**Kick-off memo: radio-released lifting rig, 6 t**

Precast crews still send a worker up a ladder to unhook each block. Our hire customers want a rig that hangs below the crane, holds the load by its two eye plates and lets go on a radio command from the ground. We plan 25 a year.

**Load and interfaces**
- Rated load 6 t on two eye plates up to 1,200 mm apart; proof load 7.5 t.
- Eye plates: 16 to 22 mm thick, 180 mm wide, hole 24 to 26 mm, its centre 100 mm above the plate's foot and 32 mm below its top edge. They may face any way.
- Above: two plumb hooks of a lifting beam, 340 mm apart. Each needs a ring at least 70 mm wide inside.
- Customers' transmitters: 429 MHz, two buttons.
- Yard chargers: 24 V. Running draw at most 130 W.

**Use**
- Free both eye plates within 8 s of the command.
- A release command must do nothing while the load still hangs.
- No single failed catch, broken lead or flat battery may free the load.
- People on the ground must see and hear whether it is locked.
- One gloved hand re-arms each side, with at most 120 N.
- With a flat battery, an unloaded side must open with a common hand tool.
- One charge lasts five 10-hour shifts of 50 releases each.
- It works outdoors in rain, mud and concrete dust.

**Size and mass**
- Complete rig: 350 kg at most. Anything lifted by hand onto an eye plate: 20 kg at most.
- It stands unaided on level ground. The rigid body fits 850 x 850 mm and 1,400 mm high, aerial included; anything flexible may be coiled beside it.

Our shop cuts, bends, welds, machines, paints and wires. Regular suppliers cover castings, forgings, mouldings, springs, rubber, heat treatment, plating, circuit boards and rigging hardware.

# The design

**What 6 t does to one side**

Each eye plate carries 3 t, or 29.4 kN. The chain pins on the body are 580 mm apart and each chain is 841 mm from pin to pin. With the eye plates 1,200 mm apart and the clamp held upright, a chain leans by asin(310/841) = 21.6°. It then pulls 29.4/cos 21.6° = 31.6 kN. I design for 32 kN.

If the eye plate stands across that lean, 29.4 × tan 21.6° = 11.7 kN also pries sideways at the clamp's ears. This case sizes the clamp.

**Where the power sits, and what draws the pin**

| Choice | Taken | Alternative, and why it loses |
|---|---|---|
| Power | One drive in the body, a push-pull cable to each clamp | A motor in each clamp adds 2.5 kg plus a battery to about 16 kg, against a limit of 20, and two drives must open together |
| Drawing the pin | A spring of 173 N | A drive with 2 kN at each pin would drag it out under 1 t, at a total friction of 0.2 times the load; the spring can't above about 90 kg |
| Chain, grade 80 | 13 mm, good for 5.3 t | 10 mm is good for 3.15 t; the leg pulls 3.23 t. On chains of 2.3 m, as the check below asks, it pulls 3/cos 7.7° = 3.03 t, and the lighter 10 mm wins |
| Body | Two crossed beams: hooks along one, chains along the other | With all lugs in one line the body can't rock, and an off-centre load weighs more on one hook than on the other |

**The clamp**

A fork with a 25 mm slot straddles the eye plate, and a 20 mm pin crosses it. The pin moves 45 mm and clears the slot after 43.5.

- **Pin:** with the reactions 5 mm inside the bushes' plain bores, 32 kN × (42/4 − 16/8) mm = 272 N m. Over 785 mm³ that is 346 MPa, about half the yield of hardened and tempered 42CrMo4.
- **Fork:** the sideways 11.7 kN presses the slot's mouth with 11.7 × 206/59 = 41 kN. At the root of a 35 × 76 mm cheek that gives 41 kN × 98 mm / 15,560 mm³ = 258 MPa, against a yield of 550.

Two locks hold the pin. A hand lever shuts it through a toggle that rests 11° past dead centre. A sprung plate then rises behind the pin's head. Either holds alone.

On release, a cone on the cable's rod swings a lever that kicks the toggle back over centre. The rod's tip then pushes the lock plate down, and the spring throws the pin out against rubber buffers.

Shutting takes (139 N of spring + 50 N of drag) × 42 mm = 7.9 N m. That is about 90 N at the middle of the grip, pushed along its arc. On a dry eye plate the drag is 105 N, and the push about 115 N.

**One drive for two pins**

A 4 N m gearmotor at 150 rpm turns a Tr16x4 screw. At a friction of 0.12 it gives 4/(0.007 × tan 12.3°) = 2.6 kN. A release needs about 0.25 kN a cable. The thread's lead angle of 5.2° is below its friction angle, so it locks itself and needs no brake. Matched angular-contact bearings take the thrust, which reaches 4 kN at stall.

The crosshead pushes each cable through a spring set at 345 N, which rises to 680 N. To pass dead centre, a toggle must first push its pin 1 mm further in. Under a heavy load friction forbids that, so the overload spring gives way and both locks stay on. I estimate that this starts between 250 and 700 kg on a leg.

Limit switches stop the crosshead, with acetal stops behind them on the guide rods.

**Body and legs**

The cross beam is 19 mm S355 and 115 mm deep under its notch. Half of 6.3 t on each hook gives 30.9 kN × 170 mm / 42,000 mm³ = 125 MPa. The load beam is a 16 mm bulkhead that also carries the control box and the receiver.

The cables leave the floor downward and may not bend tighter than a 150 mm radius. Their loops hang up to about 350 mm below the floor, so the legs are 500 mm long. They splay by 21° to a footprint of about 740 mm.

**Supply, control and leads**

Two 12 V, 50 Ah batteries in series feed a fuse, an isolator and a stop button. The receiver's two contacts and the end switch lie in series with the release relay's coil, so the controller alone can't release.

The motor trips at 4.5 A, or 108 W. The rest takes at most 13 W. A week needs 50 h × 13 W + 250 releases × 0.3 Wh = 725 Wh, out of 1,200.

Each clamp's switch wire shares a 26 mm conduit with its cable. The switches for the shut handle and the raised lock plate are in series, so a broken wire reads as unlocked.

**Pieces and processes at 25 rigs a year**

| Pieces | Material | Process, and what it asks |
|---|---|---|
| Beams, chain lugs | S355, 16 and 19 mm | Plasma-cut, welded; flat profiles |
| Floor, roof, posts, legs, panels | S235, 3 to 9.5 mm | Laser-cut, bent where needed; one bend radius per thickness |
| Drive blocks, crosshead | S235, 25.4 mm | Plasma-cut, seats bored on the mill |
| Fork | 42CrMo4 | Sawn and milled; 50 a year don't call for a forging die |
| Main pin, chain pins | 42CrMo4 | Turned, hardened |
| Clamp bushes, release dog | 16MnCr5 | Turned, case-hardened, ground |
| Handle; links, lock plate, release lever | S355; C45 | Laser-cut; handle and lock plate ground to 9 mm |
| Clamp covers | A356 | Sand-cast; 5 mm walls, 2° draft |
| Dog guide | 6061-T6 | Milled, anodised |
| Stops | Acetal | Turned |
| Buffers; seals | NBR; EPDM, foam | Laser-cut from sheet |

Bought: sling hooks and rings, chain, gearmotor, screw and nut, bearings, push-pull cables, switches, batteries, receiver, lamps and buzzers.

**Assembly and service**

1. Weld and paint the frame.
2. Fit the lamps, control box, receiver and batteries.
3. Build the drive on the bench, screw it to the floor and fit the cables' upper ends.
4. Build each clamp. When its pin is pushed in, the lock plate snaps up and holds the spring, so the handle's pivot goes in without load.
5. Fit the cables' lower ends to the clamps, close the clamps' covers and hang them on the chains. Set both to open together at the threads of the cables' upper rods.
6. Close the panels and fit the hooks.

Two side covers open the drive and the batteries. The handle's pivot slips out, so the main pin can be drawn for inspection.

**Check against the brief**

| Target | Verdict |
|---|---|
| 6 t rated, 7.5 t proof | To be tested; pin, fork and cross beam are worked above, the chain pins, welds and load beam have to be worked out before the proof load |
| Eye plates 16 to 22 mm, up to 1,200 mm apart, facing any way | Missed in part. All fit, but across the pull 11.7 kN × 338 mm bends a 16 mm plate to 515 MPa. At full load that case needs 22 mm plates of S355, at 272 MPa. Before the first hire, 10 mm chains of 2.3 m from pin to pin must cut the sideways pull to 4.0 kN and the 16 mm plate's stress to 176 MPa, at the cost of headroom. Their end links have to be worked out, to fit both the chain and its pins. The longer cables they need have to be tested for friction against the 345 N springs, and for lost motion, as the locks come off only 2 mm before the end switch |
| Two hooks 340 mm apart, rings 70 mm | Met: 340 and 80 mm |
| 429 MHz, two buttons | Met: matching receiver, two contacts in series |
| 24 V, 130 W running | Met: 121 W at the trip; a start briefly draws more. The charging socket lies behind the 7.5 A fuse, so the yard chargers' current and plug have to be asked of the buyer |
| Release in 8 s | Time met: locks off after 46 mm at 10 mm/s, 4.6 s; just over 5 s if the motor's series resistor slows it. That the pins then spring clear isn't shown: 122 N meet 105 N of drag on a dry eye plate, before mud and the longer chains' weight. If one sticks in trials, it needs a stronger spring and a longer handle |
| Nothing happens under load | Missed for light loads. Below 250 to 700 kg a leg the locks can come off and friction alone holds the pin; below about 90 kg the spring can draw it. Buzzers warn. Each chain must get a load cell at its upper end, to keep the release relay off until both legs are free of load. Its seat at the chain lugs, its lead and its contact in the relay's circuit have to be worked out, and trials must show the lightest load it can tell |
| No single failed catch, lead or battery | Met by layout: two locks, and no power means no motion |
| Seen and heard from the ground | Missed by ear: the buzzers sound only while a clamp is neither open nor locked, so the controller must give "locked" a sound of its own. Range to be tested, with four lamps and two buzzers under the floor |
| Re-arm with 120 N | Not shown: about 90 N at mid-grip, but 115 N on a dry eye plate, without the lock plate's rub on the pin's head. That rub has to be measured; above 120 N the handle must reach further out |
| Opens with a flat battery | Met: a screwdriver through the left cover levers the lock plate down while the handle is pulled open |
| Five shifts a charge | Met down to 0 °C: 725 Wh, of 1,200 × 0.8 for age × 0.85 for cold = 816 Wh. Work in harder frost is a question for the buyer |
| Rain, mud, dust | To be tested |
| 350 kg; 20 kg by hand | To be weighed with the load cells and the longer chains and cables; estimates are 300 kg with the present ones and 16 kg for a clamp alone. Half of a 2.3 m chain, at 2.2 kg a metre, adds 2.5 kg to the hand's load, which leaves 1.5 kg for the cable |
| Stands; 850 x 850 x 1,400 mm | Met: about 740 x 740 x 1,260 mm, with the body's heavy parts inside the feet |

The model still has the 13 mm chains of 841 mm with their shorter cables, and no load cells.

One more trade-off: the lock plate's spring reaches about 920 MPa when pushed down. It is shot-peened, and belongs on the inspection list. Its life at 250 releases a week has to be worked out for the chosen wire before the first hire.

design.py (build123d, millimetres) builds the pieces and their assembly, and ends with product, the parts list, where each made piece names the folder of its shop programs. Its other words: bodies: what moves as one, the first standing still; joins: how the copies of a body hold; joints: a tree, each at 0 in the pose drawn; stops: copies that meet at the end of a range; loops: pins that close a linkage; couples: gears, screws, belts and cables; followers: pushed along until they touch; springs: their two ends; cables: drawn only; order: each copy with the way it comes from, and how far; show: about six seconds of the product at work; stands: false if it is held, hung or bolted down; mounted: what a wall, door or bench holds; part_of: the larger machine; carries: the load of its use; yearly: how many are made in a year; spec: the ratings, loads, sizes and flows of such a product; drives: what moves each axis; tools: tool points with their payload. Part 1 of 3:

FILE: design.py
"""Radio-released lifting rig for 6 t: a housing on four legs, and two pin clamps on chains, opened through push-pull cables."""
import functools
import math
from collections import namedtuple

from build123d import *


# ---------------------------------------------------------------- stock
THIN, SHEET, PLATE, POST_T, THICK, BEAM_T, CROSS_T, BLOCK_T = 3.04, 4.76, 6.35, 7.94, 9.53, 15.88, 19.05, 25.4
BEND_R = {THIN: 4, SHEET: 6, PLATE: 8, POST_T: 10}
PITCH = {3: 0.5, 4: 0.7, 5: 0.8, 6: 1, 8: 1.25, 12: 1.5, 16: 1.5}
LEAD_IN, PRESS = 0.5, 0.02
EDGE_BREAK = 0.3  # comes off the cut edges that a hand meets, which are drawn square
GROUND_T = 9  # plate that runs in a fit is ground down from THICK

# ---------------------------------------------------------------- housing; heights count from the floor's underside
FLOOR_Z = 1165
HALF, CORNER = 325, 125
FACE = HALF - CORNER
INNER = HALF - SHEET
ROOF_Z = 624
END_TOP, END_PEAK, END_DIP = 640, 678, -15
END_SCREW_X, END_SCREW_Z, KEEL_SCREW_Z = 158, (40, 375), 23
COVER_SEAM, COVER_Z = 3.5, (14, 619)  # the gaps to floor and roof take up the weldment's distortion
EAVE, ROOF_SEAL_T, ROOF_SEAL_W = 6, 7, 9  # the roof drips clear of the covers, and foam shuts the gap under it
COVER_SCREW_S, COVER_SCREW_Z = 38, (65, 317, 569)
GASKET_T, GASKET_GAP, GASKET_W = 2, 1.6, 40  # washers ISO 7089 in the gaskets' holes stop the squeeze at 20%
M6_WASHER, M8_WASHER, PANEL_CLEAR = (6.4, 12), (8.4, 16), 10
POST_LEG = 62
HANGER_Z, HANGER_DROP, HANGER_LEAN = 654, 38, 22
TOP_LUG_X, TOP_LUG_R, TOP_HOLE_W, TOP_HOLE_Z = 170, 54, 44, (632, 684)
CROSS_Z, LAP_Z = 430, 545
CHAIN_Y, CHAIN_Z, LUG_R, LUG_TOP = 290, -38, 28, 110
JOINT_GAP = 0.4

# ---------------------------------------------------------------- legs; x runs outward from the housing's axis
LEG_RIDGE, LEG_FLANGE, FOOT_FLANGE = 428, 112, 80
KNEE_Z, FOOT_Z, SPLAY = -235, -500, 21
BEVEL_DROP, BEVEL_RUN, LEG_OVERLAP, RIB_UP = 68, 62, 90, 85
BRACE_X, BRACE_W, BRACE_SLOPE = 48, 22, 38

# ---------------------------------------------------------------- rigging
LINK_D, LINK_PITCH, LINK_GAP, LINKS, END_LINK_L = 13, 39, 18, 19, 58  # chain 13 x 39, EN 818-2 grade 8, between two long end links
CHAIN_PIN_D, CHAIN_HOLE = 15.7, 16
CHAIN_PIN_L = 50.2  # the nut seats on the pin's shoulder, however thick the three stock plates of the housing's clevis come
CLEVIS = 1.5 * BEAM_T
BOWL_R, EYE_Z, EYE_R, EYE_D = 28, 130, 31, 22
COUPLING_LINK, MASTER_LINK = (16, 28, 52), (22, 80, 140)  # wire, inside width, inside length
EYE_TOP = EYE_Z + EYE_R - EYE_D / 2
CONDUIT_D, CONDUIT_Y, COLLAR_D, COLLAR_T = 26, 70, 72, 6

# ---------------------------------------------------------------- clamp; x along the main pin, from the middle of the slot
SLOT, CHEEK, FORK_T, CROTCH = 25, 35, 76.2, 80  # takes eye plates 16 to 22 thick
FORK_X, FORK_R = SLOT / 2 + CHEEK, FORK_T / 2
EAR_R, EAR_Y, EAR_Z, SHOULDER_Z, CLEVIS_Z = 24, CHAIN_PIN_L / 2 - 0.1, 235, 212, 202
PIN_D, PIN_STROKE, PIN_TIP = 20, 45, -31  # the slot is clear after 43.5 of the stroke
BUSH_D, BUSH_BORE, FAR_BORE, BUSH_RIM = 30, 20.1, 20.2, 3
WIPER_D, WIPER_W, WIPER_IN, WIPER_R, WIPER_LIP = 23.4, 2.7, 2, 0.6, 20.6  # groove for O-ring 20 x 2, at the slot
GREASE_IN, GREASE_W, GREASE_DEEP = 14, 3, 0.7
HEAD_D, HEAD_X, HEAD_SLOT, HEAD_SLOT_X, HEAD_SLOT_R = 35.8, (95, 145), 16.5, 99, 6
CATCH_L, CATCH_Z = 8, -11  # a second step under the head, for a pin that has crept
CASE_D, CASE_BORE, CASE_END, CASE_SLOT, CASE_SLOT_X = 47, 36, 211, 24, 112
CASE_FLANGE_D, CASE_FLANGE_T, CASE_SCREWS, CASE_FLAT = 72, 8, 21, 22.5
PIVOT_X, PIVOT_D, CRANK, TOGGLE, OVER_CENTRE, TOGGLE_R, HEEL = 200, 10, 35, 54, 11, 8, (-30, -22)
HANDLE_W, HANDLE_TOP, HANDLE_OUT = 12, 122, 82  # the grip stays 25 clear of the covers all the way round
HANDLE_ROOT, HANDLE_FILLET = 18, 20  # the shank widens toward the hub
BUFFER_H, BUFFER_T, BUFFER_NOSE, BUFFER_BACK, BUFFER_Y = 22, 9.5, 13, 10, GROUND_T / 2 + 0.1
BUFFER_IN, BUFFER_GIVE = 6, 5  # the head is set back for the buffers, and the toggle has room to run on while they give
HEAD_FACE = HEAD_X[1] - BUFFER_IN
LOCK_X, LOCK_BAR, LOCK_FOOT, LOCK_TOP, LOCK_LEG, LOCK_PLAY, LOCK_NOTCH = HEAD_X[1] + 1.5, -7, -22, 48, 7, 1, (8.5, -15)
LOCK_STROKE, LOCK_SPARE, TOOL_HOLE = 13, 2, 10  # the head passes after 8.8 of the stroke
DOG_X, DOG_BORE, DOG_D, DOG_L, DOG_CONE, DOG_TIP = LOCK_X + GROUND_T / 2, 14.5, 14.3, 38, 10, 5
STROKE = 50
GUIDE_TOP, GUIDE_FOOT, GUIDE_FLOOR, GUIDE_END, GUIDE_X, GUIDE_EAR, GUIDE_SLOT = 211, 132, 66, 54, (126, 166), 188, 7
GUIDE_SCREW_Z, GUIDE_SCREW_X, GUIDE_DOWEL_Z, GUIDE_DOWEL = (154, 181), -14, (140, 195), (6, 20)
HUB_D, HUB_THREAD = 22, 16  # cable end M16 x 1.5, rod M8
DOG_Z = GUIDE_TOP - HUB_THREAD - 1 - DOG_L
PLUNGER_TOP, PLUNGER_CAM_Z, PLUNGER_CAM_D, PLUNGER_CAM_T = DOG_Z - STROKE + LOCK_STROKE, 109, 14.2, 4
LEVER_X, LEVER_Z, NOSE_Z, NOSE_R, KICK_Z, TAIL_Z = 177, 164, 134, 5, 50, 187
SWITCH_HOLES, SWITCH_H, SWITCH_SINK, SWITCH_REACH, SWITCH_TRAVEL = (10, 20), 12, 3.5, 7.5, 4.5  # it trips at 1, and its cams press it 1.9 to 2.5
SENSE_X, HEEL_SENSE_X, CAM_IN, CAM_UP = HEAD_FACE + PIN_STROKE - 3, PIVOT_X + sum(HEEL) / 2, 3, 5.2
SHELL_END, SHELL_Z, SHELL_WALL, SHELL_SIDE, SHELL_FACET, DRAFT = 220, (-44, 218), 5, 44, 56, 2
SHELL_SCREWS, SPACER_AT, SPACER_L, SPOT_FACE = [(0, 112), (0, 165)], (118, 47), 100, 1.5
GRAB_D, GRAB_Y, GRAB_Z, GRAB_OUT, GRAB_IN, GRAB_R = 12.7, 20, (24, 124), 48, 22, 26
GRAB_HOLE = 13.5  # takes up the scatter of the bent handle's span
GRAB_SEAT_Y = GRAB_Y - (GRAB_HOLE - GRAB_D) / 2  # the set screws press the handle against the holes' far side
SIGNAL_Y, CLAMP_PLUG, CLAMP_PLUG_Z, HUB_SEAL_D, HUB_SEAL_T, HUB_SEAL_SQUEEZE = -17, (9, 36, 8), 150, 50, 3, 0.9

# ---------------------------------------------------------------- release drive; heights count from the floor's upper face
DRIVE_X, DRIVE_W, ANCHOR_L, BLOCK_L = 280, 72, 224, 120
SCREW_D, LEAD, NUT_D, NUT_PCD = 16, 4, 28, 38
ROD_D, ROD_Y, ROD_SEAT, ROD_BUSH_D, SLEEVE_L, OVERRUN = 15.875, 42, 5, 22, 15, 0.3
CROSSHEAD_L, CROSSHEAD_W, TUBE_L, TUBE_D = 170, 56, 130, 25.4
CROSSHEAD_Z = BLOCK_T + TUBE_L + OVERRUN + STROKE
STEM_D, STEM_BODY, STEM_FLANGE, STEM_FLATS, STEM_SEAT, STEM_ROOM, STEM_GIVE = 12, 19, 28, 24, 8, 110, 40
STEM_Z = CROSSHEAD_Z - STEM_ROOM - STEM_SEAT
BLOCK_Z = CROSSHEAD_Z + BLOCK_T + OVERRUN + SLEEVE_L
BLOCK_TOP = BLOCK_Z + BLOCK_T
PILLAR_AT, PILLAR_D, PILLAR_L, RETAINER_PCD, MOTOR_PCD, MOTOR_PILOT = (25, 46), 12.7, 65, 42, 52, 40
MOTOR_Z = BLOCK_TOP + PILLAR_L + THICK
COUPLING_D, COUPLING_L, COUPLING_Z, SHAFT_D, SHAFT_FLAT = 30, 42, BLOCK_TOP + 15, 10, 4
BRACKET_Y, BRACKET_SCREW_Y, LIMIT_X, LIMIT_IN = CROSSHEAD_L / 2 + 2 + THIN, 22, 8, 4
LIMITS = [(1, CROSSHEAD_Z + BLOCK_T - LIMIT_IN), (-1, CROSSHEAD_Z - STROKE + LOCK_STROKE + LIMIT_IN), (1, CROSSHEAD_Z - STROKE + LIMIT_IN)]  # home, first lock open, end
BALLAST_Z, BALLAST, BALLAST_LUG, BALLAST_SCREWS = 190, (50, 15, 15), 2.5, [(-19.85, -10.7), (19.85, 10.7)]  # 50 W resistor in its aluminium case

# ---------------------------------------------------------------- electrics
BATTERY, BATTERY_X, TIE_Y = (138, 229, 205), -204, 256
TRAY_X, TRAY_Y, TRAY_H = BATTERY[0] / 2 + BEND_R[SHEET] + SHEET, BATTERY[1] + 1 + BEND_R[SHEET] + SHEET, 36
BATTERY_TOP = THICK + SHEET + BATTERY[2]
RECEIVER, RECEIVER_Z, MOUNT_Y, MOUNT_Z, MOUNT_H = (80, 296, 228), 304, 112, 128, 15
BOX_X, BOX_Z, BOX_W, BOX_H, BOX_D, BOX_SCREWS, LID_SCREW_Y = BEAM_T / 2 + GASKET_GAP, 330, 240, 160, 50, (97, 30), 140
BOARD_W, BOARD_H, BOARD_T, BOARD_UP = 224, 112, 1.6, 10
BOARD_SCREWS = [(x, y) for x in (-106, 0, 106) for y in (-30, 50)]
PLUGS = {"lamp 1": -102, "lamp 2": -89, "buzzer 1": -76, "clamp 1": -61, "supply": -42, "motor": -19, "receiver": 16, "limits": 38, "clamp 2": 59, "buzzer 2": 76, "lamp 3": 89, "lamp 4": 102}
POWER_PITCH, POWER_BACK = {"supply": 5.08, "motor": 7.62}, 20  # screw plugs of two pitches, which can't be swapped
PLUG_Y, WIRE_UP, SEAL_T, SEAL_W, ENTRY_W, SLIT = -BOARD_H / 2, BOARD_UP + BOARD_T + 3.5, 4, 22, 9, 0.5
PANEL_HOLE, PANEL_KEY, PANEL_THREAD_L, DEVICE_TOP = 22.5, (3.2, 12.9), 12, 45  # IEC 60947-5-1, for panels of 1 to 6
LAMPS, BUZZERS, WELL_D = [(110, -200), (200, -195), (200, 195), (110, 200)], [(70, -135), (70, 135)], 44
LAMP_PLATE, LAMP_PLATE_AT = (190, 126), (136, 167)
CONTROL_X, SOCKET_Z, ISOLATOR_Z, STOP_Z = 75, 200, 280, 360
AERIAL_AT, SIGNAL_AT = (-150, 200), (228, 70)

# ---------------------------------------------------------------- the load's eye plates, and how the clamps sit on them
EYE_PLATE, EYE_BASE, EYE_HOLE, PIN_Z, EYE_X = (16, 180, 152), (260, 20), 26, 123, -36
CLAMP_POSE = [(-1, -90, -8, -3), (1, 110, -24, 3)]  # side, heading, roll about the pin, tilt


def sin(a):
    return math.sin(math.radians(a))


def cos(a):
    return math.cos(math.radians(a))


def tan(a):
    return math.tan(math.radians(a))


ROOT2 = math.sqrt(2)
KNEE = (-CRANK * cos(OVER_CENTRE), -CRANK * sin(OVER_CENTRE))
WRIST_X = PIVOT_X + KNEE[0] - math.sqrt(TOGGLE**2 - KNEE[1] ** 2)


def handle_turn(travel):
    """How far the lock handle has turned when the main pin is that far out."""
    span = PIVOT_X - WRIST_X - travel
    return OVER_CENTRE + math.degrees(math.acos((span**2 + CRANK**2 - TOGGLE**2) / (2 * CRANK * span)))


OPEN, THROWN = handle_turn(PIN_STROKE), handle_turn(PIN_STROKE + BUFFER_GIVE)


# ================================================================ features
Bore = namedtuple("Bore", "at along d depth kind through", defaults=("drill", False))  # kind: drill, flat, tap, ream or seat
DOWN, UP, BASE = (0, 0, -1), (0, 0, 1), (Align.CENTER, Align.CENTER, Align.MIN)


def outline(corners):
    """A face from corners (x, y) or (x, y, radius)."""
    points, ends, edges = [Vector(*c[:2]) for c in corners], [], []
    for k, (p, c) in enumerate(zip(points, corners)):
        a, b = (points[k - 1] - p).normalized(), (points[(k + 1) % len(points)] - p).normalized()
        r, half = c[2] if len(c) > 2 else 0, a.get_angle(b) / 2
        ends.append((p + a * (r / tan(half)), p + (a + b).normalized() * (r / sin(half) - r), p + b * (r / tan(half))) if r else (p, None, p))
    for (first, middle, last), following in zip(ends, ends[1:] + ends[:1]):
        if middle is not None:
            edges.append(Edge.make_three_point_arc(first, middle, last))
        if (following[0] - last).length > 1e-6:
            edges.append(Edge.make_line(last, following[0]))
    face = Face(Wire(edges))
    return face if face.normal_at().Z > 0 else -face


def mirrored(corners):
    """Corners of the right half, followed by those of the left."""
    return corners + [(-c[0], *c[1:]) for c in corners[::-1] if c[0]]


def folded(line, t):
    """The section of sheet that is bent along line, and lies on its left."""
    points, r = [Vector(*p) for p in line], BEND_R[t]
    ways = [(b - a).normalized() for a, b in zip(points, points[1:])]
    near, far = [], []
    for p, a, b in zip(points, ways[:1] + ways, ways + ways[-1:]):
        q, turn = p + Vector(-a.Y - b.Y, a.X + b.X) * (t / (1 + a.dot(b))), a.cross(b).Z
        radii = (0, 0) if abs(turn) < 1e-9 else (r + t, r) if turn > 0 else (r, r + t)
        near.append((p.X, p.Y, radii[0]))
        far.append((q.X, q.Y, radii[1]))
    return outline(near + far[::-1])


def drill(holes):
    """Cuts holes. A blind thread has three pitches of core hole under it, a blind reamed hole 1; seats have a lead-in."""
    for h in holes:
        r, core = h.d / 2, (h.d - PITCH[h.d]) / 2 if h.kind == "tap" else h.d / 2
        wall = [(r + LEAD_IN, 0), (r, LEAD_IN)] if h.kind == "seat" else [(r, 0)]
        wall += [(r, h.depth)]
        if h.kind == "tap" and not h.through:
            wall += [(core, h.depth), (core, h.depth + 3 * PITCH[h.d])]
        if h.kind == "ream" and not h.through:
            wall += [(r - 0.1, h.depth), (r - 0.1, h.depth + 1)]
        point = 0 if h.through or h.kind in ("flat", "seat") else core / tan(59)
        section = Plane.XZ * outline([(0, 0), *wall, (0, wall[-1][1] + point)])
        add(Plane(h.at, z_dir=h.along) * Solid.revolve(section, 360, Axis.Z), mode=Mode.SUBTRACT)


def through(places, d, t, kind="drill"):
    return [Bore((x, y, t), DOWN, d, t, kind, True) for x, y in places]


def four(x, y):
    return [(x, y), (-x, y), (-x, -y), (x, -y)]


def turned(profile, axis=Axis.Z):
    """Revolves corners (radius, length along the axis)."""
    revolve((Plane.XZ if axis == Axis.Z else Plane.ZX) * outline(profile), axis)


def ring(bore, outer, length, edge=0):
    """The profile of a sleeve with broken edges."""
    a, b = bore / 2, outer / 2
    if not edge:
        return [(a, 0), (b, 0), (b, length), (a, length)]
    return [(a + edge, 0), (b - edge, 0), (b, edge), (b, length - edge), (b - edge, length), (a + edge, length), (a, length - edge), (a, edge)]


# ================================================================ frame
def deck(eave=0):
    return outline(mirrored([(FACE + SHEET + eave * ROOT2, -INNER), *[(HALF + eave, s * (FACE + eave * tan(22.5)), 6 + eave) for s in (-1, 1)], (FACE + SHEET + eave * ROOT2, INNER)]))


ANCHOR_SCREWS = four(23, 102)
FLOOR_HOLES = (through([(DRIVE_X + x, y) for x, y in ANCHOR_SCREWS] + [(BATTERY_X, s * TIE_Y) for s in (-1, 1)], 8, THICK, "tap")
               + through([(SIGNAL_AT[0], s * SIGNAL_AT[1]) for s in (-1, 1)], 12, THICK, "tap"))


def make_floor():
    with BuildPart() as part:
        with BuildSketch():
            add(deck())
            with Locations((0, INNER), (0, -INNER)):
                Rectangle(2 * (CLEVIS + JOINT_GAP), 2 * (INNER - CHAIN_Y + LUG_R + 1), mode=Mode.SUBTRACT)
            with Locations(*LAMPS, *BUZZERS):
                Circle(WELL_D / 2, mode=Mode.SUBTRACT)
            with Locations((DRIVE_X, CONDUIT_Y), (DRIVE_X, -CONDUIT_Y)):
                Circle(12, mode=Mode.SUBTRACT)
        extrude(amount=THICK)
        drill(FLOOR_HOLES)
    return part.part


def make_lamp_plate():
    """Lies over the floor's wells and is thin enough for the nuts of two lamps and a buzzer."""
    with BuildPart() as part:
        with BuildSketch():
            with Locations(LAMP_PLATE_AT):
                RectangleRounded(*LAMP_PLATE, 10)
            with Locations(*[(x, y) for x, y in LAMPS + BUZZERS if y > 0]):
                Circle(PANEL_HOLE / 2, mode=Mode.SUBTRACT)
        extrude(amount=THIN)
    return part.part


def make_roof():
    with BuildPart() as part:
        with BuildSketch():
            add(deck(EAVE))
            with Locations((TOP_LUG_X, 0), (-TOP_LUG_X, 0)):
                Rectangle(2 * (TOP_LUG_R + 1), CROSS_T + 2 * JOINT_GAP, mode=Mode.SUBTRACT)
            with Locations(AERIAL_AT):
                Circle(6.25, mode=Mode.SUBTRACT)
        extrude(amount=PLATE)
    return part.part


MOUNTS = [(y, RECEIVER_Z + z) for y, z in four(MOUNT_Y, MOUNT_Z)]
BOX_FIXINGS = [(y, BOX_Z + z) for y, z in four(*BOX_SCREWS)]
LID_FIXINGS = [(y, BOX_Z + z) for y, z in four(LID_SCREW_Y, 50)]
LOAD_BEAM_HOLES = through(MOUNTS + BOX_FIXINGS + LID_FIXINGS, 6, BEAM_T, "tap") + [Bore((s * INNER, KEEL_SCREW_Z, BEAM_T / 2), (-s, 0, 0), 8, 14, "tap") for s in (-1, 1)]


def make_load_beam():
    """A bulkhead: two straps run from the lap with the cross beam down to the chain lugs."""
    lap = CROSS_T / 2 + JOINT_GAP
    with BuildPart() as part:
        with BuildSketch():
            add(outline(mirrored([(INNER, THICK), (INNER, ROOF_Z)])))
            add(outline(mirrored([(75, 95, 25), (75, CROSS_Z - 10, 25), (lap, CROSS_Z - 10), (lap, LAP_Z)])), mode=Mode.SUBTRACT)
            for s in (-1, 1):
                add(outline([(s * 280, 130, 20), (s * 280, 585, 20), (s * 85, 585, 20)]), mode=Mode.SUBTRACT)
        extrude(amount=BEAM_T)
        drill(LOAD_BEAM_HOLES)
    return part.part


def make_cross_beam():
    """Carries the load beam in its notch; its two lugs stand through the roof."""
    lap, top = BEAM_T / 2 + JOINT_GAP, TOP_HOLE_Z[1] - TOP_HOLE_W / 2 + TOP_LUG_R
    out, back = TOP_LUG_X + TOP_LUG_R, TOP_LUG_X - TOP_LUG_R
    with BuildPart() as part:
        with BuildSketch():
            add(outline(mirrored([(60, CROSS_Z, 40), (out, 555, 40), (out, top, TOP_LUG_R), (back, top, TOP_LUG_R), (back, ROOF_Z), (lap, ROOF_Z), (lap, LAP_Z)])))
            with Locations(*[(s * TOP_LUG_X, sum(TOP_HOLE_Z) / 2) for s in (-1, 1)]):
                SlotOverall(TOP_HOLE_Z[1] - TOP_HOLE_Z[0], TOP_HOLE_W, rotation=90, mode=Mode.SUBTRACT)
        extrude(amount=CROSS_T)
    return part.part


CHAIN_LUG_HOLES = through([(0, 0)], CHAIN_HOLE, BEAM_T)


def make_chain_lug():
    with BuildPart() as part:
        with BuildSketch():
            add(outline(mirrored([(LUG_R, -LUG_R, LUG_R), (LUG_R, LUG_TOP - CHAIN_Z, 8)])))
        extrude(amount=BEAM_T)
        drill(CHAIN_LUG_HOLES)
    return part.part


POST_X = FACE + SHEET - (THIN + GASKET_GAP) * ROOT2
POST_LINE = [(POST_LEG / ROOT2, -POST_LEG / ROOT2), (0, 0), (-POST_LEG, 0)]
POST_H = ROOF_Z - THICK
CORNER_SCREW = Vector(FACE, HALF) + Vector(1, -1) * (COVER_SCREW_S / ROOT2)
INWARD = Vector(-1, -1) / ROOT2


def post_holes(hand):
    """Threads for the end panel and the service cover; a post turned end for end would have them at the wrong heights."""
    spot = CORNER_SCREW + INWARD * (THIN + GASKET_GAP) - Vector(POST_X, INNER)
    return ([Bore((hand * (END_SCREW_X - POST_X), 0, z - THICK), (0, -1, 0), 8, POST_T, "tap", True) for z in END_SCREW_Z]
            + [Bore((hand * spot.X, spot.Y, z - THICK), (hand * INWARD.X, INWARD.Y, 0), 8, POST_T, "tap", True) for z in COVER_SCREW_Z])


def post_line(hand):
    return [(hand * x, y) for x, y in POST_LINE[::hand]]


def make_right_post(hand=1):
    with BuildPart() as part:
        extrude(folded(post_line(hand), POST_T), POST_H)
        drill(post_holes(hand))
    return part.part


def make_left_post():
    return make_right_post(-1)


# ================================================================ legs
ANGLE_R = BEND_R[PLATE] + PLATE
ANGLE_INSIDE = LEG_RIDGE - PLATE * ROOT2
ANGLE_LINE = [(-LEG_FLANGE / ROOT2, -LEG_FLANGE / ROOT2), (0, 0), (-LEG_FLANGE / ROOT2, LEG_FLANGE / ROOT2)]


def bent_angle(flange):
    """A right angle with its ridge on z; flange: corners (distance from the bend, z), the first and last at the bend."""
    with BuildPart() as part:
        with BuildSketch(Plane((-ANGLE_R / ROOT2, ANGLE_R / ROOT2, 0), x_dir=(-1, 1, 0), z_dir=(1, 1, 0))):
            add(outline(flange))
        extrude(amount=-PLATE)
        mirror(about=Plane.XZ)
        with BuildSketch(Plane.XY.offset(flange[0][1])):
            add(folded([(-ANGLE_R / ROOT2, -ANGLE_R / ROOT2), (0, 0), (-ANGLE_R / ROOT2, ANGLE_R / ROOT2)], PLATE))
        extrude(amount=flange[-1][1] - flange[0][1])
    return part.part


def make_leg_post():
    """The upright angle; its lower edge lies on the splayed leg."""
    wide = LEG_FLANGE - ANGLE_R
    low = lambda s: KNEE_Z + 0.1 - (s + BEND_R[PLATE]) / ROOT2 * tan(SPLAY / 2)
    return bent_angle([(0, low(0)), (wide, low(wide)), (wide, 0), (BEVEL_RUN, 0), (0, -BEVEL_DROP)])


def leg_end(s):
    """Where the splayed leg meets its level foot plate, s from the bend."""
    return (FOOT_Z + PLATE - KNEE_Z + (PLATE * ROOT2 + (s + BEND_R[PLATE]) / ROOT2) * sin(SPLAY)) / cos(SPLAY)


def make_splayed_leg():
    wide, narrow = LEG_FLANGE - ANGLE_R, FOOT_FLANGE - ANGLE_R
    return bent_angle([(0, leg_end(0)), (narrow, leg_end(narrow)), (wide, -70), (wide, LEG_OVERLAP, 6), (0, LEG_OVERLAP)])


def make_foot_plate():
    half = FOOT_FLANGE / ROOT2 + 7
    with BuildPart() as part:
        extrude(outline([(7, 0, 16), (7 - half / cos(SPLAY) - 4, half + 4, 3), (7 - half / cos(SPLAY) - 4, -half - 4, 3)]), PLATE)
    return part.part


def make_leg_rib():
    half = FOOT_FLANGE / ROOT2 - 6
    with BuildPart() as part:
        extrude(outline([(0, 0, BEND_R[PLATE] + 4), (-half, half, 2), (-half, -half, 2)]), PLATE)
    return part.part


def make_brace():
    """From the middle of the floor into the bend of the splayed leg."""
    r = BEND_R[PLATE]
    seat = ANGLE_INSIDE - (ANGLE_R * ROOT2 - math.sqrt(r**2 - (THICK / 2) ** 2) + 0.05) / cos(SPLAY)
    tops = (BRACE_X, BRACE_X + BRACE_W / sin(BRACE_SLOPE))
    drops = [(seat + KNEE_Z * tan(SPLAY) - x) / (1 / tan(BRACE_SLOPE) - tan(SPLAY)) for x in tops]
    with BuildPart() as part:
        extrude(outline([(tops[0], 0, 1), *[(x + d / tan(BRACE_SLOPE), -d, 1) for x, d in zip(tops, drops)], (tops[1], 0)]), THICK)
    return part.part


# ================================================================ panels
# They shed rain; their lower seams vent the batteries, the floor drains at the chain lugs, and the electrics have seals of their own.
END_SCREWS = [(s * END_SCREW_X, z) for s in (-1, 1) for z in END_SCREW_Z] + [(0, KEEL_SCREW_Z)]


def make_end_panel():
    with BuildPart() as part:
        with BuildSketch():
            add(outline(mirrored([(0, END_DIP, 600), (FACE, 0, 3), (FACE, END_TOP, 3), (0, END_PEAK, 250)])))
            with Locations(*END_SCREWS, (0, HANGER_Z)):
                Circle(PANEL_CLEAR / 2, mode=Mode.SUBTRACT)
        extrude(amount=SHEET)
    return part.part


def make_control_panel():
    """The far end panel, with keyed holes for charging socket, isolator and stop button."""
    with BuildPart() as part:
        add(make_end_panel())
        with BuildSketch():
            with Locations(*[(-CONTROL_X, z) for z in (SOCKET_Z, ISOLATOR_Z, STOP_Z)]):
                Circle(PANEL_HOLE / 2)
                Rectangle(*PANEL_KEY, align=(Align.CENTER, Align.MIN))
        extrude(amount=SHEET, mode=Mode.SUBTRACT)
    return part.part


COVER_LINE = [(FACE + COVER_SEAM / ROOT2, -HALF + COVER_SEAM / ROOT2), (HALF, -FACE), (HALF, FACE), (FACE + COVER_SEAM / ROOT2, HALF - COVER_SEAM / ROOT2)]
COVER_HOLES = [Bore((CORNER_SCREW.X, s * CORNER_SCREW.Y, z), (INWARD.X, s * INWARD.Y, 0), PANEL_CLEAR, THIN, "drill", True) for s in (-1, 1) for z in COVER_SCREW_Z]


def make_service_cover():
    with BuildPart() as part:
        with BuildSketch(Plane.XY.offset(COVER_Z[0])):
            add(folded(COVER_LINE, THIN))
        extrude(amount=COVER_Z[1] - COVER_Z[0])
        drill(COVER_HOLES)
    return part.part


def make_cover_gasket():
    with BuildPart() as part:
        with BuildSketch():
            with Locations((0, sum(COVER_Z) / 2)):
                Rectangle(GASKET_W, COVER_Z[1] - COVER_Z[0])
            with Locations(*[(0, z) for z in COVER_SCREW_Z]):
                Circle(M8_WASHER[1] / 2, mode=Mode.SUBTRACT)
        extrude(amount=GASKET_T)
    return part.part


def make_roof_seal():
    """Lies under the eave, along the service cover's upper edge."""
    def edge(out):
        end, bend = Vector(COVER_LINE[-1]) + Vector(1, -1) * COVER_SEAM - INWARD * out, (HALF + out, FACE + out * tan(22.5))
        return [(end.X, -end.Y), (bend[0], -bend[1]), bend, (end.X, end.Y)]
    with BuildPart() as part:
        extrude(outline(edge(EAVE - 1) + edge(EAVE - 1 - ROOF_SEAL_W)[::-1]), ROOF_SEAL_T)
    return part.part


def make_conduit_collar():
    """Grips a cable end under the floor."""
    with BuildPart() as part:
        with BuildSketch():
            Circle(COLLAR_D / 2)
            Circle(HUB_D / 2 - 0.3, mode=Mode.SUBTRACT)
        extrude(amount=COLLAR_T)
    return part.part


# ================================================================ clamp
# As rigged, a chain pulls 21 degrees out of the slot's plane: 11.5 kN at the ears pry the cheeks with 40 and 52 kN, 260 MPa at their root against a yield of 550.
# A 16 mm eye plate is for a pull in its own plane; rigged so at the full rating, the load needs 22 mm plates of S355.
FORK_PROFILE = [(-FORK_X, -FORK_R), (-SLOT / 2 - 3, -FORK_R), (-SLOT / 2, -FORK_R + 8), (-SLOT / 2, CROTCH, SLOT / 2), (SLOT / 2, CROTCH, SLOT / 2),
                (SLOT / 2, -FORK_R + 8), (SLOT / 2 + 3, -FORK_R), (FORK_X, -FORK_R), (FORK_X, CROTCH, 20), (EAR_R, 122, 30), (EAR_R, EAR_Z + EAR_R, EAR_R),
                (-EAR_R, EAR_Z + EAR_R, EAR_R), (-EAR_R, 205, 30), (-FORK_X, 140, 20)]
FORK_BORE = Bore((FORK_X, 0, 0), (-1, 0, 0), BUSH_D, 2 * FORK_X, "seat", True)
FORK_CASE_HOLES = [Bore((FORK_X, y, z), (-1, 0, 0), 6, 14, "tap") for y, z in four(CASE_SCREWS, CASE_SCREWS)]
FORK_GUIDE_HOLES = [Bore((EAR_R, 0, z), (-1, 0, 0), 9, EAR_R - GUIDE_SCREW_X, "drill", True) for z in GUIDE_SCREW_Z]
FORK_DOWEL_HOLES = [Bore((EAR_R, 0, z), (-1, 0, 0), GUIDE_DOWEL[0] - PRESS, GUIDE_DOWEL[1] / 2, "ream") for z in GUIDE_DOWEL_Z]
FORK_GREASE_HOLE = Bore((FORK_X - GREASE_IN, 0, -FORK_R), UP, 6, FORK_R - BUSH_D / 2 + 1, "tap", True)
FORK_SINKS = [Bore((-FORK_X, 0, z), (1, 0, 0), 15, FORK_X + GUIDE_SCREW_X, "flat") for z in GUIDE_SCREW_Z]
FORK_GRAB_HOLES = [Bore((-FORK_X, GRAB_Y, z), (1, 0, 0), GRAB_HOLE, GRAB_IN) for z in GRAB_Z]
FORK_SET_HOLES = [Bore((-FORK_X + GRAB_IN / 2, FORK_R, z), (0, -1, 0), 6, FORK_R - GRAB_Y, "tap", True) for z in GRAB_Z]
FORK_COVER_HOLES = [Bore((x, s * FORK_R, z), (0, -s, 0), 8, 14, "tap") for s in (1, -1) for x, z in SHELL_SCREWS]
FORK_CHAIN_HOLE = Bore((0, EAR_Y, EAR_Z), (0, -1, 0), CHAIN_HOLE, 2 * EAR_Y, "drill", True)
FORK_SIDE = mirrored([(FORK_R, -FORK_R, FORK_R), (FORK_R, SHOULDER_Z), (EAR_Y, SHOULDER_Z), (EAR_Y, EAR_Z + EAR_R), (BEAM_T / 2, EAR_Z + EAR_R), (BEAM_T / 2, CLEVIS_Z, BEAM_T / 2)])


def make_fork():
    """The whole load path of the clamp: two cheeks for the main pin, two ears for the chain."""
    with BuildPart() as part:
        with BuildSketch(Plane.XZ):
            add(outline(FORK_PROFILE))
        extrude(amount=FORK_T, both=True)
        with BuildSketch(Plane.YZ):
            add(outline(FORK_SIDE))
        extrude(amount=2 * FORK_X, both=True, mode=Mode.INTERSECT)
        drill([FORK_BORE, FORK_BORE._replace(at=(-FORK_X, 0, 0), along=(1, 0, 0), depth=1), FORK_CHAIN_HOLE, FORK_GREASE_HOLE])
        drill(FORK_CASE_HOLES + FORK_GUIDE_HOLES + FORK_DOWEL_HOLES + FORK_SINKS + FORK_GRAB_HOLES + FORK_SET_HOLES + FORK_COVER_HOLES)
    return part.part


BUSH_L = CHEEK - 0.5
BUSH_OUTSIDE = [(BUSH_D / 2 - 0.5, -BUSH_L), (BUSH_D / 2 + PRESS, -BUSH_L + 1.5), (BUSH_D / 2 + PRESS, -3), (BUSH_D / 2 - 0.3, -1.8), (BUSH_D / 2 - 0.3, 0, 0.6),  # undercut DIN 509 E
                (HEAD_D / 2, 0), (HEAD_D / 2, BUSH_RIM - LEAD_IN), (HEAD_D / 2 - LEAD_IN, BUSH_RIM)]
BUSH_INSIDE = [(BUSH_BORE / 2 + 1, BUSH_RIM), (BUSH_BORE / 2, BUSH_RIM - 1), (BUSH_BORE / 2, WIPER_IN + 2 - BUSH_L), (WIPER_LIP / 2, WIPER_IN + 0.8 - BUSH_L), (WIPER_LIP / 2, -BUSH_L)]
FAR_INSIDE = [(FAR_BORE / 2 + 1, BUSH_RIM), (FAR_BORE / 2, BUSH_RIM - 1), (FAR_BORE / 2, 1 - BUSH_L), (FAR_BORE / 2 + 1, -BUSH_L)]
WIPER_Z, GREASE_Z = (WIPER_IN - BUSH_L, WIPER_IN + WIPER_W - BUSH_L), (-GREASE_IN - GREASE_W / 2, GREASE_W / 2 - GREASE_IN)
BUSH_GREASE_HOLE = Bore((BUSH_D / 2, 0, -GREASE_IN), (-1, 0, 0), 2.5, (BUSH_D - BUSH_BORE) / 2, "drill", True)


def make_pin_bush():
    """Its rim centres the spring case and seats the spring; the wiper at its other end keeps the grit out and the grease in."""
    with BuildPart() as part:
        turned(BUSH_OUTSIDE + BUSH_INSIDE)
        with BuildSketch(Plane.XZ):
            add(outline([(0, WIPER_Z[0]), *[(WIPER_D / 2, z, WIPER_R) for z in WIPER_Z], (0, WIPER_Z[1])]))
            with Locations((BUSH_BORE / 2, -GREASE_IN), (BUSH_D / 2, -GREASE_IN)):
                Rectangle(2 * GREASE_DEEP, GREASE_W)
        revolve(axis=Axis.Z, mode=Mode.SUBTRACT)
        drill([BUSH_GREASE_HOLE])
    return part.part


def make_far_bush():
    """Takes the pin's tip, which pushes dirt out through it."""
    with BuildPart() as part:
        turned(BUSH_OUTSIDE + FAR_INSIDE)
    return part.part


MAIN_PIN = [(PIN_D / 2 - 1.5, PIN_TIP), (PIN_D / 2, PIN_TIP + 2), (PIN_D / 2, HEAD_X[0], 1), (HEAD_D / 2 - LEAD_IN, HEAD_X[0]), (HEAD_D / 2, HEAD_X[0] + LEAD_IN),
            (HEAD_D / 2, HEAD_X[1] - LEAD_IN), (HEAD_D / 2 - LEAD_IN, HEAD_X[1])]
MAIN_PIN_HOLES = [Bore((WRIST_X, HEAD_D / 2, 0), (0, -1, 0), 8 - PRESS, HEAD_D, "ream", True)]
HEAD_RAMP = [(HEAD_FACE - CAM_UP, -HEAD_D / 2), (HEAD_FACE, CAM_IN - HEAD_D / 2)]  # for the switch's plunger


def make_main_pin():
    """The head's face meets the buffers; the two toes under it stand against the lock plate."""
    with BuildPart() as part:
        turned([(0, PIN_TIP), *MAIN_PIN, (0, HEAD_X[1])], Axis.X)
        with BuildSketch(Plane.XY):
            with Locations((HEAD_X[1], 0)):
                RectangleRounded(2 * (HEAD_X[1] - HEAD_SLOT_X), HEAD_SLOT, HEAD_SLOT_R)
        extrude(amount=HEAD_D, both=True, mode=Mode.SUBTRACT)
        with BuildSketch(Plane.XY.offset(LOCK_BAR)):
            with Locations((HEAD_X[1], 0)):
                Rectangle(2 * BUFFER_IN, 2 * HEAD_D)
            add(outline([*HEAD_RAMP, (HEAD_FACE, -HEAD_D), (HEAD_RAMP[0][0], -HEAD_D)]))
        extrude(amount=HEAD_D, mode=Mode.SUBTRACT)
        with Locations((HEAD_X[1], 0, CATCH_Z)):
            Box(2 * CATCH_L, HEAD_D, HEAD_D, align=(Align.CENTER, Align.CENTER, Align.MAX), mode=Mode.SUBTRACT)
        drill(MAIN_PIN_HOLES)
    return part.part


CASE_OUTSIDE = [(CASE_FLANGE_D / 2 - LEAD_IN, FORK_X), (CASE_FLANGE_D / 2, FORK_X + LEAD_IN), (CASE_FLANGE_D / 2, FORK_X + CASE_FLANGE_T - LEAD_IN),
                (CASE_FLANGE_D / 2 - LEAD_IN, FORK_X + CASE_FLANGE_T), (CASE_D / 2, FORK_X + CASE_FLANGE_T, 1), (CASE_D / 2, CASE_END - LEAD_IN), (CASE_D / 2 - LEAD_IN, CASE_END)]
CASE_INSIDE = [(CASE_BORE / 2 + 1, CASE_END), (CASE_BORE / 2, CASE_END - 1), (CASE_BORE / 2, FORK_X + LEAD_IN), (CASE_BORE / 2 + LEAD_IN, FORK_X)]
CASE_FLANGE_HOLES = [Bore((FORK_X, y, z), (1, 0, 0), 6.6, CASE_FLANGE_T, "drill", True) for y, z in four(CASE_SCREWS, CASE_SCREWS)]
CASE_PIVOT_HOLE = Bore((PIVOT_X, -CASE_FLAT, 0), (0, 1, 0), PIVOT_D + PRESS, CASE_FLAT + CASE_D / 2, "ream", True)
CASE_SIDE_HOLES = [Bore((SENSE_X, -CASE_FLAT, 0), (0, 1, 0), 4.5, 6, "drill", True), *[Bore((SENSE_X - x, -CASE_FLAT, 0), (0, 1, 0), 3, 6, "tap", True) for x in SWITCH_HOLES]]
CASE_UNDER_HOLES = [Bore((HEEL_SENSE_X, 0, -CASE_FLAT), UP, 4.5, 6, "drill", True), *[Bore((HEEL_SENSE_X + x, 0, -CASE_FLAT), UP, 3, 6, "tap", True) for x in SWITCH_HOLES]]
CASE_GATE = (LOCK_X - 0.25, LOCK_X + GROUND_T + 0.25)
CASE_FLAT_X = CASE_GATE[1]


def make_spring_case():
    """Guides the pin's head, and carries the handle's pivot, the lock plate and the switches of pin and handle."""
    with BuildPart() as part:
        turned(CASE_OUTSIDE + CASE_INSIDE, Axis.X)
        with BuildSketch(Plane.XY):
            with Locations((CASE_END, 0)):
                SlotOverall(2 * (CASE_END - CASE_SLOT_X), CASE_SLOT)
        extrude(amount=CASE_D, mode=Mode.SUBTRACT)
        with Locations((CASE_GATE[0], 0, LOCK_BAR)):
            Box(CASE_GATE[1] - CASE_GATE[0], CASE_D, CASE_D, align=(Align.MIN, Align.CENTER, Align.MAX), mode=Mode.SUBTRACT)
        with Locations((CASE_FLAT_X, -CASE_FLAT - CASE_D / 2, 0), (CASE_FLAT_X, 0, -CASE_FLAT - CASE_D / 2)):
            Box(CASE_END, CASE_D, CASE_D, align=(Align.MIN, Align.CENTER, Align.CENTER), mode=Mode.SUBTRACT)
        drill([CASE_PIVOT_HOLE, CASE_PIVOT_HOLE._replace(kind="seat", depth=1)] + CASE_FLANGE_HOLES + CASE_SIDE_HOLES + CASE_UNDER_HOLES)
    return part.part


HANDLE_HOLES = through([(0, 0)], PIVOT_D + 0.1, GROUND_T) + through([KNEE], 8.1, GROUND_T)
HANDLE_STOP = -math.sqrt((CASE_BORE / 2) ** 2 - (GROUND_T / 2) ** 2) + 0.05


def make_lock_handle():
    """About its pivot: the crank, the heel that stops it past dead centre on the case's bore, and the grip."""
    w, out = HANDLE_W / 2, HANDLE_OUT
    with BuildPart() as part:
        with BuildSketch():
            add(outline([(HANDLE_ROOT - w, -9, 12), (w, HANDLE_TOP - 2 * w, 6), (out - 2 * w, HANDLE_TOP - 2 * w - 20, 18), (out - 2 * w, -w, w), (out, -w, w),
                         (out, HANDLE_TOP - 23, 30), (-w, HANDLE_TOP + 4, 14), (-w, 7.5, HANDLE_FILLET),
                         (KNEE[0], KNEE[1] + TOGGLE_R - 0.5), (KNEE[0], KNEE[1] - TOGGLE_R + 0.5), *[(x, HANDLE_STOP, 2) for x in HEEL]]))
            with Locations(KNEE):
                Circle(TOGGLE_R)
        extrude(amount=GROUND_T)
        drill(HANDLE_HOLES)
    return part.part


def make_buffer():
    """Of 90 Shore A. It hangs on the handle's pivot, with its shoulders in the case's bore; its nose, along y, stops the main pin's head."""
    nose = PIVOT_X - HEAD_FACE - PIN_STROKE
    shoulder = nose - BUFFER_IN - BUFFER_GIVE
    with BuildPart() as part:
        with BuildSketch():
            add(outline(mirrored([(BUFFER_H / 2, -BUFFER_BACK, 1), (BUFFER_H / 2, shoulder, 1), (BUFFER_NOSE / 2, shoulder, 3), (BUFFER_NOSE / 2, nose, 1.5)])))
            Circle(PIVOT_D / 2 + 0.1, mode=Mode.SUBTRACT)
        extrude(amount=BUFFER_T)
    return part.part


LINK_HOLES = through([(0, 0), (TOGGLE, 0)], 8.1, THIN)


def make_lock_link():
    with BuildPart() as part:
        with BuildSketch():
            with Locations((TOGGLE / 2, 0)):
                SlotCenterToCenter(TOGGLE, 2 * TOGGLE_R)
        extrude(amount=THIN)
        drill(LINK_HOLES)
    return part.part


LINK_Y = GROUND_T / 2 + 0.3
LINK_SPACER_D, LINK_EYE = 12.7, 8.1
LINK_SPACER = ring(LINK_EYE, LINK_SPACER_D, 2 * LINK_Y, LEAD_IN)


def make_link_spacer():
    with BuildPart() as part:
        turned(LINK_SPACER)
    return part.part


ClipPin = namedtuple("ClipPin", "d head grip groove width")
KNEE_PIN = ClipPin(8, 11, 2 * (LINK_Y + THIN) + 0.4, 6, 0.8)  # DIN 6799 size 6
HANDLE_PIVOT = ClipPin(PIVOT_D, 14, CASE_FLAT + CASE_D / 2 + 0.3, 8, 1.1)  # DIN 6799 size 8


def pin_profile(pin):
    r, head, end = pin.d / 2 - 0.02, pin.head / 2, pin.grip + pin.width + 2
    return [(head - 0.4, -2), (head, -1.6), (head, 0), (r, 0), (r, end - LEAD_IN), (r - LEAD_IN, end)]


def make_knee_pin(pin=KNEE_PIN):
    profile = pin_profile(pin)
    with BuildPart() as part:
        turned([(0, profile[0][1]), *profile, (0, profile[-1][1])])
        with BuildSketch(Plane.XY.offset(pin.grip)):
            Circle(pin.d)
            Circle(pin.groove / 2, mode=Mode.SUBTRACT)
        extrude(amount=pin.width, mode=Mode.SUBTRACT)
    return part.part


def make_handle_pivot():
    """It slips out, so that the main pin can be drawn for inspection."""
    return make_knee_pin(HANDLE_PIVOT)


LOCK_PLATE_HOLES = [Bore((0, LOCK_TOP, GROUND_T / 2), (0, -1, 0), 6, 10, "tap", True)]


def make_lock_plate():
    """A frame round the spring case; its lower bar stands behind the pin's head, on both sides of the links."""
    half, (notch, floor) = CASE_D / 2 + LOCK_PLAY, LOCK_NOTCH
    with BuildPart() as part:
        with BuildSketch():
            add(outline(mirrored([(half + LOCK_LEG, LOCK_FOOT, 8), (half + LOCK_LEG, LOCK_TOP, 8)])))
            add(outline(mirrored([(notch, floor, 1), (notch, LOCK_BAR), (half, LOCK_BAR, 1), (half, LOCK_TOP - 10, 2)])), mode=Mode.SUBTRACT)
        extrude(amount=GROUND_T)
        drill(LOCK_PLATE_HOLES)
    return part.part


PLUNGER_L, PLUNGER_STEP, PLUNGER_CAM = PLUNGER_TOP - LOCK_TOP, GUIDE_FLOOR + LOCK_STROKE + LOCK_SPARE - LOCK_TOP, PLUNGER_CAM_Z - LOCK_TOP
PLUNGER_R, PLUNGER_RELIEF, PLUNGER_SLOT = 4.9, (4.6, -2, 2), (1.2, 1.6)
LOCK_PLUNGER = [(2.3, -9), (3, -8.3), (3, 0), (3.93, 0), (3.93, PLUNGER_STEP), (PLUNGER_R, PLUNGER_STEP), (PLUNGER_R, PLUNGER_CAM - PLUNGER_CAM_T), (PLUNGER_CAM_D / 2, PLUNGER_CAM - PLUNGER_CAM_T),
                (PLUNGER_CAM_D / 2, PLUNGER_CAM), (PLUNGER_R, PLUNGER_CAM + (PLUNGER_CAM_D / 2 - PLUNGER_R) / tan(30)), (PLUNGER_R, PLUNGER_L - LEAD_IN), (PLUNGER_R - LEAD_IN, PLUNGER_L)]


def make_lock_plunger():
    """Its collar seats the lock spring, and presses a switch while the lock plate is within 2 of home."""
    with BuildPart() as part:
        turned([(0, LOCK_PLUNGER[0][1]), *LOCK_PLUNGER, (0, PLUNGER_L)])
        with BuildSketch(Plane.XY.offset(PLUNGER_RELIEF[1])):
            Circle(3.5)
            Circle(PLUNGER_RELIEF[0] / 2, mode=Mode.SUBTRACT)
        extrude(amount=PLUNGER_RELIEF[2], mode=Mode.SUBTRACT)
        with Locations((0, 0, PLUNGER_L)):
            Box(20, PLUNGER_SLOT[0], 2 * PLUNGER_SLOT[1], mode=Mode.SUBTRACT)
    return part.part


RELEASE_DOG = [(DOG_TIP / 2, 0), (DOG_D / 2, DOG_CONE), (DOG_D / 2, DOG_L - LEAD_IN), (DOG_D / 2 - LEAD_IN, DOG_L)]
DOG_THREAD = Bore((0, 0, DOG_L), DOWN, 8, 12, "tap")


def make_release_dog():
    """Its cone kicks the release lever, and its tip then pushes the lock plunger. It holds the lever out until the lock plate is back, so no handle shuts before."""
    with BuildPart() as part:
        turned([(0, 0), *RELEASE_DOG, (0, DOG_L)])
        drill([DOG_THREAD])
    return part.part


GUIDE_PROFILE = [(EAR_R, GUIDE_FOOT), (2 * EAR_R, GUIDE_FOOT, 10), (GUIDE_X[0], 170, 10), (GUIDE_X[0], GUIDE_END, 2), (GUIDE_X[1], GUIDE_END, 2), (GUIDE_X[1], 145, 8), (GUIDE_EAR, 155, 6), (GUIDE_EAR, GUIDE_TOP, 4), (EAR_R, GUIDE_TOP)]
GUIDE_WINDOW = (NOSE_Z - 12, NOSE_Z + 12)
GUIDE_BORE = Bore((DOG_X, 0, GUIDE_TOP), DOWN, DOG_BORE, GUIDE_TOP - GUIDE_FLOOR, "flat")
GUIDE_THREAD = Bore((DOG_X, 0, GUIDE_TOP), DOWN, 16, HUB_THREAD + 3, "tap", True)
GUIDE_SPRING_SEAT = Bore((GUIDE_X[1], 0, TAIL_Z), (-1, 0, 0), 6.5, 3, "flat")
GUIDE_PIVOT_HOLE = Bore((LEVER_X, BLOCK_T / 2, LEVER_Z), (0, -1, 0), 6 - PRESS, BLOCK_T, "ream", True)
GUIDE_JIG_HOLES = [Bore((DOG_X, 0, GUIDE_END), UP, 8, GUIDE_FLOOR - GUIDE_END, "drill", True),
                   Bore((GUIDE_X[1], 0, GUIDE_FLOOR + 2.5), (-1, 0, 0), 5, GUIDE_X[1] - DOG_X - DOG_BORE / 2 + 1, "drill", True)]  # for the plunger, and the bore's drain
GUIDE_FOOT_HOLES = ([Bore((EAR_R, 0, z), (1, 0, 0), 8, 20, "tap") for z in GUIDE_SCREW_Z]
                    + [Bore((EAR_R, 0, z), (1, 0, 0), GUIDE_DOWEL[0] + PRESS, GUIDE_DOWEL[1] / 2 + 2, "ream") for z in GUIDE_DOWEL_Z])
GUIDE_SWITCH_HOLES = [Bore((DOG_X, -BLOCK_T / 2, PLUNGER_CAM_Z), (0, 1, 0), 4.5, 7, "drill", True), *[Bore((DOG_X - x, -BLOCK_T / 2, PLUNGER_CAM_Z), (0, 1, 0), 3, 5, "tap") for x in SWITCH_HOLES]]

def make_dog_guide():
    """Two dowels aim it at the lock plate."""
    with BuildPart() as part:
        with BuildSketch(Plane.XZ):
            add(outline(GUIDE_PROFILE))
        extrude(amount=BLOCK_T / 2, both=True)
        with Locations((GUIDE_X[1], 0, GUIDE_TOP)):
            Box(BLOCK_T, GUIDE_SLOT, GUIDE_TOP, align=(Align.MIN, Align.CENTER, Align.MAX), mode=Mode.SUBTRACT)
        with BuildSketch(Plane.YZ.offset(DOG_X)):
            with Locations((0, NOSE_Z)):
                SlotOverall(GUIDE_WINDOW[1] - GUIDE_WINDOW[0], GUIDE_SLOT, rotation=90)
        extrude(amount=GUIDE_X[1] - DOG_X, mode=Mode.SUBTRACT)
        drill([GUIDE_BORE, GUIDE_THREAD, GUIDE_SPRING_SEAT, GUIDE_PIVOT_HOLE] + GUIDE_JIG_HOLES + GUIDE_FOOT_HOLES + GUIDE_SWITCH_HOLES)
    return part.part


LEVER_HOLES = through([(0, 0)], 6.1, PLATE)


def make_release_lever():
    """About its pivot: the nose for the dog, the toe that kicks the handle, and the tail for its spring."""
    back, nose = GUIDE_X[1] + 0.05 - LEVER_X, (DOG_X + DOG_TIP / 2 + 0.1 + NOSE_R - LEVER_X, NOSE_Z - LEVER_Z)
    toe, tail = (PIVOT_X - HANDLE_W / 2 - 0.3 - 6 - LEVER_X, KICK_Z - LEVER_Z), TAIL_Z - LEVER_Z
    with BuildPart() as part:
        with BuildSketch():
            add(outline([(-8, 2, 6), (-8, nose[1] + NOSE_R - 0.5), (nose[0], nose[1] + NOSE_R - 0.5), (nose[0], nose[1] - NOSE_R + 0.5), (-8, nose[1] - NOSE_R + 0.5), (-8, nose[1] - 12),
                         (back, nose[1] - 15), (back, nose[1] - 28), (toe[0] - 5, toe[1]), (toe[0] + 3, toe[1]), (8, -50, 20), (8, tail + 8, 3), (-3, tail + 8, 1), (-3, tail + 3.3),
                         (0, tail + 3.3), (0, tail - 3.3), (-3, tail - 3.3), (-3, tail - 9, 2)]))
            with Locations(nose):
                Circle(NOSE_R)
            with Locations(toe):
                Circle(6)
        extrude(amount=PLATE)
        drill(LEVER_HOLES)
    return part.part


SHELL_OUTLINE = [(FORK_X + 3, SHELL_Z[0]), (SHELL_END, SHELL_Z[0], 14), (SHELL_END, SHELL_Z[1], 14), (EAR_R + 3, SHELL_Z[1]), (EAR_R + 3, 204, 5), (-16, 182, 14), (-16, 98, 14),
                 (17, 84, 10), (17, -14, 10), (FORK_X + 3, -26, 5)]
SHELL_SLOPES = [((SHELL_END - 1, 34, 0), (20, 14, 0)), ((0, 36, SHELL_Z[1] - 1), (0, 13, 20)), ((0, 33, SHELL_Z[0] + 1), (0, 27, -23))]  # a point and the outward normal
SHELL_CREASE, SHELL_RAMP = ((148, 204), (60, -16)), 24
PAD_R = 9
SHELL_PADS = [(x, z, FORK_R, SHELL_SIDE) for x, z in SHELL_SCREWS] + [(*SPACER_AT, SPACER_L / 2, SHELL_FACET)]
HANDLE_REST = (SHELL_END - PIVOT_X) / tan(THROWN) - (HANDLE_ROOT - HANDLE_W / 2) / sin(THROWN)
HANDLE_NOTCH, HUB_NOTCH, WIRE_NOTCH = (HANDLE_REST - 2, HANDLE_TOP + 6, GROUND_T / 2 + 1.5), 12, (3.5, -SIGNAL_Y + 3)


def shell_body(corners, wall, radius, below=0):
    """The cover's faceted outside, or with wall the room in it; below: how far it reaches under the parting."""
    (xa, za), (xb, zb) = SHELL_CREASE
    across = Vector(zb - za, 0, xa - xb).normalized()
    ramp = across * sin(SHELL_RAMP) + Vector(0, cos(SHELL_RAMP), 0)
    with BuildPart() as part:
        extrude(-(Plane.XZ * outline(corners)), SHELL_FACET - wall, taper=DRAFT)
        for point, normal in SHELL_SLOPES:
            split(bisect_by=Plane(point, z_dir=normal).offset(-wall), keep=Keep.BOTTOM)
        scoop = Solid.make_box(900, 100, 900, Plane((-400, SHELL_SIDE - wall, -400))).split(Plane((xa, SHELL_FACET, za), z_dir=ramp).offset(-wall), Keep.TOP)
        add(scoop, mode=Mode.SUBTRACT)
        fillet([e for e in part.edges() if e.bounding_box().min.Y > 20 and e.bounding_box().max.X > 100 and not smooth(part.part, e)], radius)
        if below:
            extrude(part.faces().sort_by(Axis.Y)[0], below)
    return part.part


def smooth(solid, edge):
    faces = [f for f in solid.faces() if any(edge.is_same(e) for e in f.edges())]
    return len(faces) < 2 or faces[0].normal_at(edge @ 0.5).dot(faces[1].normal_at(edge @ 0.5)) > 0.999


SHELL_ROOM = [(-60, SHELL_Z[0] + SHELL_WALL), (SHELL_END - SHELL_WALL, SHELL_Z[0] + SHELL_WALL, 9), (SHELL_END - SHELL_WALL, SHELL_Z[1] - SHELL_WALL, 9), (-60, SHELL_Z[1] - SHELL_WALL)]


def shell_outside(stock=0):
    return shell_body(SHELL_OUTLINE, 0, 5, stock)


def shell_room(stock=0):
    """The hollow, with the pads that stand in it; stock: what the casting has more on its rim and pads."""
    with BuildPart() as part:
        add(shell_body(SHELL_ROOM, SHELL_WALL, 3, stock))
        for x, z, seat, side in SHELL_PADS:
            pad = Plane.XZ * outline([(0, -stock), *[(PAD_R - 0.2, -stock)] * bool(stock), (PAD_R, 0), (PAD_R + 3.5, 1.5), (0, 1.5)])
            add(Plane((x, seat, z), z_dir=(0, 1, 0)) * Solid.revolve(pad, 360, Axis.Z), mode=Mode.SUBTRACT)
    return part.part


@functools.cache
def shell_casting():
    return shell_outside() - shell_room()


HAND_RELEASE = Bore((DOG_X, -SHELL_FACET, LOCK_TOP), (0, 1, 0), TOOL_HOLE, SHELL_WALL, "drill", True)  # a screwdriver levers the lock plate down, and the handle opens


def shell_holes(hand):
    return ([Bore((x, hand * side, z), (0, -hand, 0), 9, side - seat, "drill", True) for x, z, seat, side in SHELL_PADS] + [HAND_RELEASE] * (hand < 0),
            [Bore((x, hand * side, z), (0, -hand, 0), 17, SPOT_FACE, "flat") for x, z, seat, side in SHELL_PADS])


def make_right_cover(hand=1):
    """One half of the clamp's case; it drains through the gap under the cheek."""
    with BuildPart() as part:
        add(shell_casting() if hand > 0 else shell_casting().mirror(Plane.XZ))
        with Locations((SHELL_END, 0, HANDLE_NOTCH[0])):
            Box(24, 2 * HANDLE_NOTCH[2], HANDLE_NOTCH[1] - HANDLE_NOTCH[0], align=(Align.CENTER, Align.CENTER, Align.MIN), mode=Mode.SUBTRACT)
        with Locations((DOG_X, 0, SHELL_Z[1])):
            Box(2 * HUB_NOTCH, 2 * HUB_NOTCH, 24, mode=Mode.SUBTRACT)
            if hand < 0:
                Box(2 * WIRE_NOTCH[0], 2 * WIRE_NOTCH[1], 24, mode=Mode.SUBTRACT)
        for holes in shell_holes(hand):
            drill(holes)
    return part.part


def make_left_cover():
    return make_right_cover(-1)


def make_hub_seal():
    """Shuts the covers' notch round the cable end; the wire is laid in through its slit."""
    with BuildPart() as part:
        with BuildSketch():
            Circle(HUB_SEAL_D / 2)
            Circle(HUB_D / 2 - 0.3, mode=Mode.SUBTRACT)
            with Locations((0, SIGNAL_Y)):
                Circle(2, mode=Mode.SUBTRACT)
                Rectangle(SLIT, HUB_SEAL_D, align=(Align.CENTER, Align.MAX), mode=Mode.SUBTRACT)
        extrude(amount=HUB_SEAL_T)
    return part.part
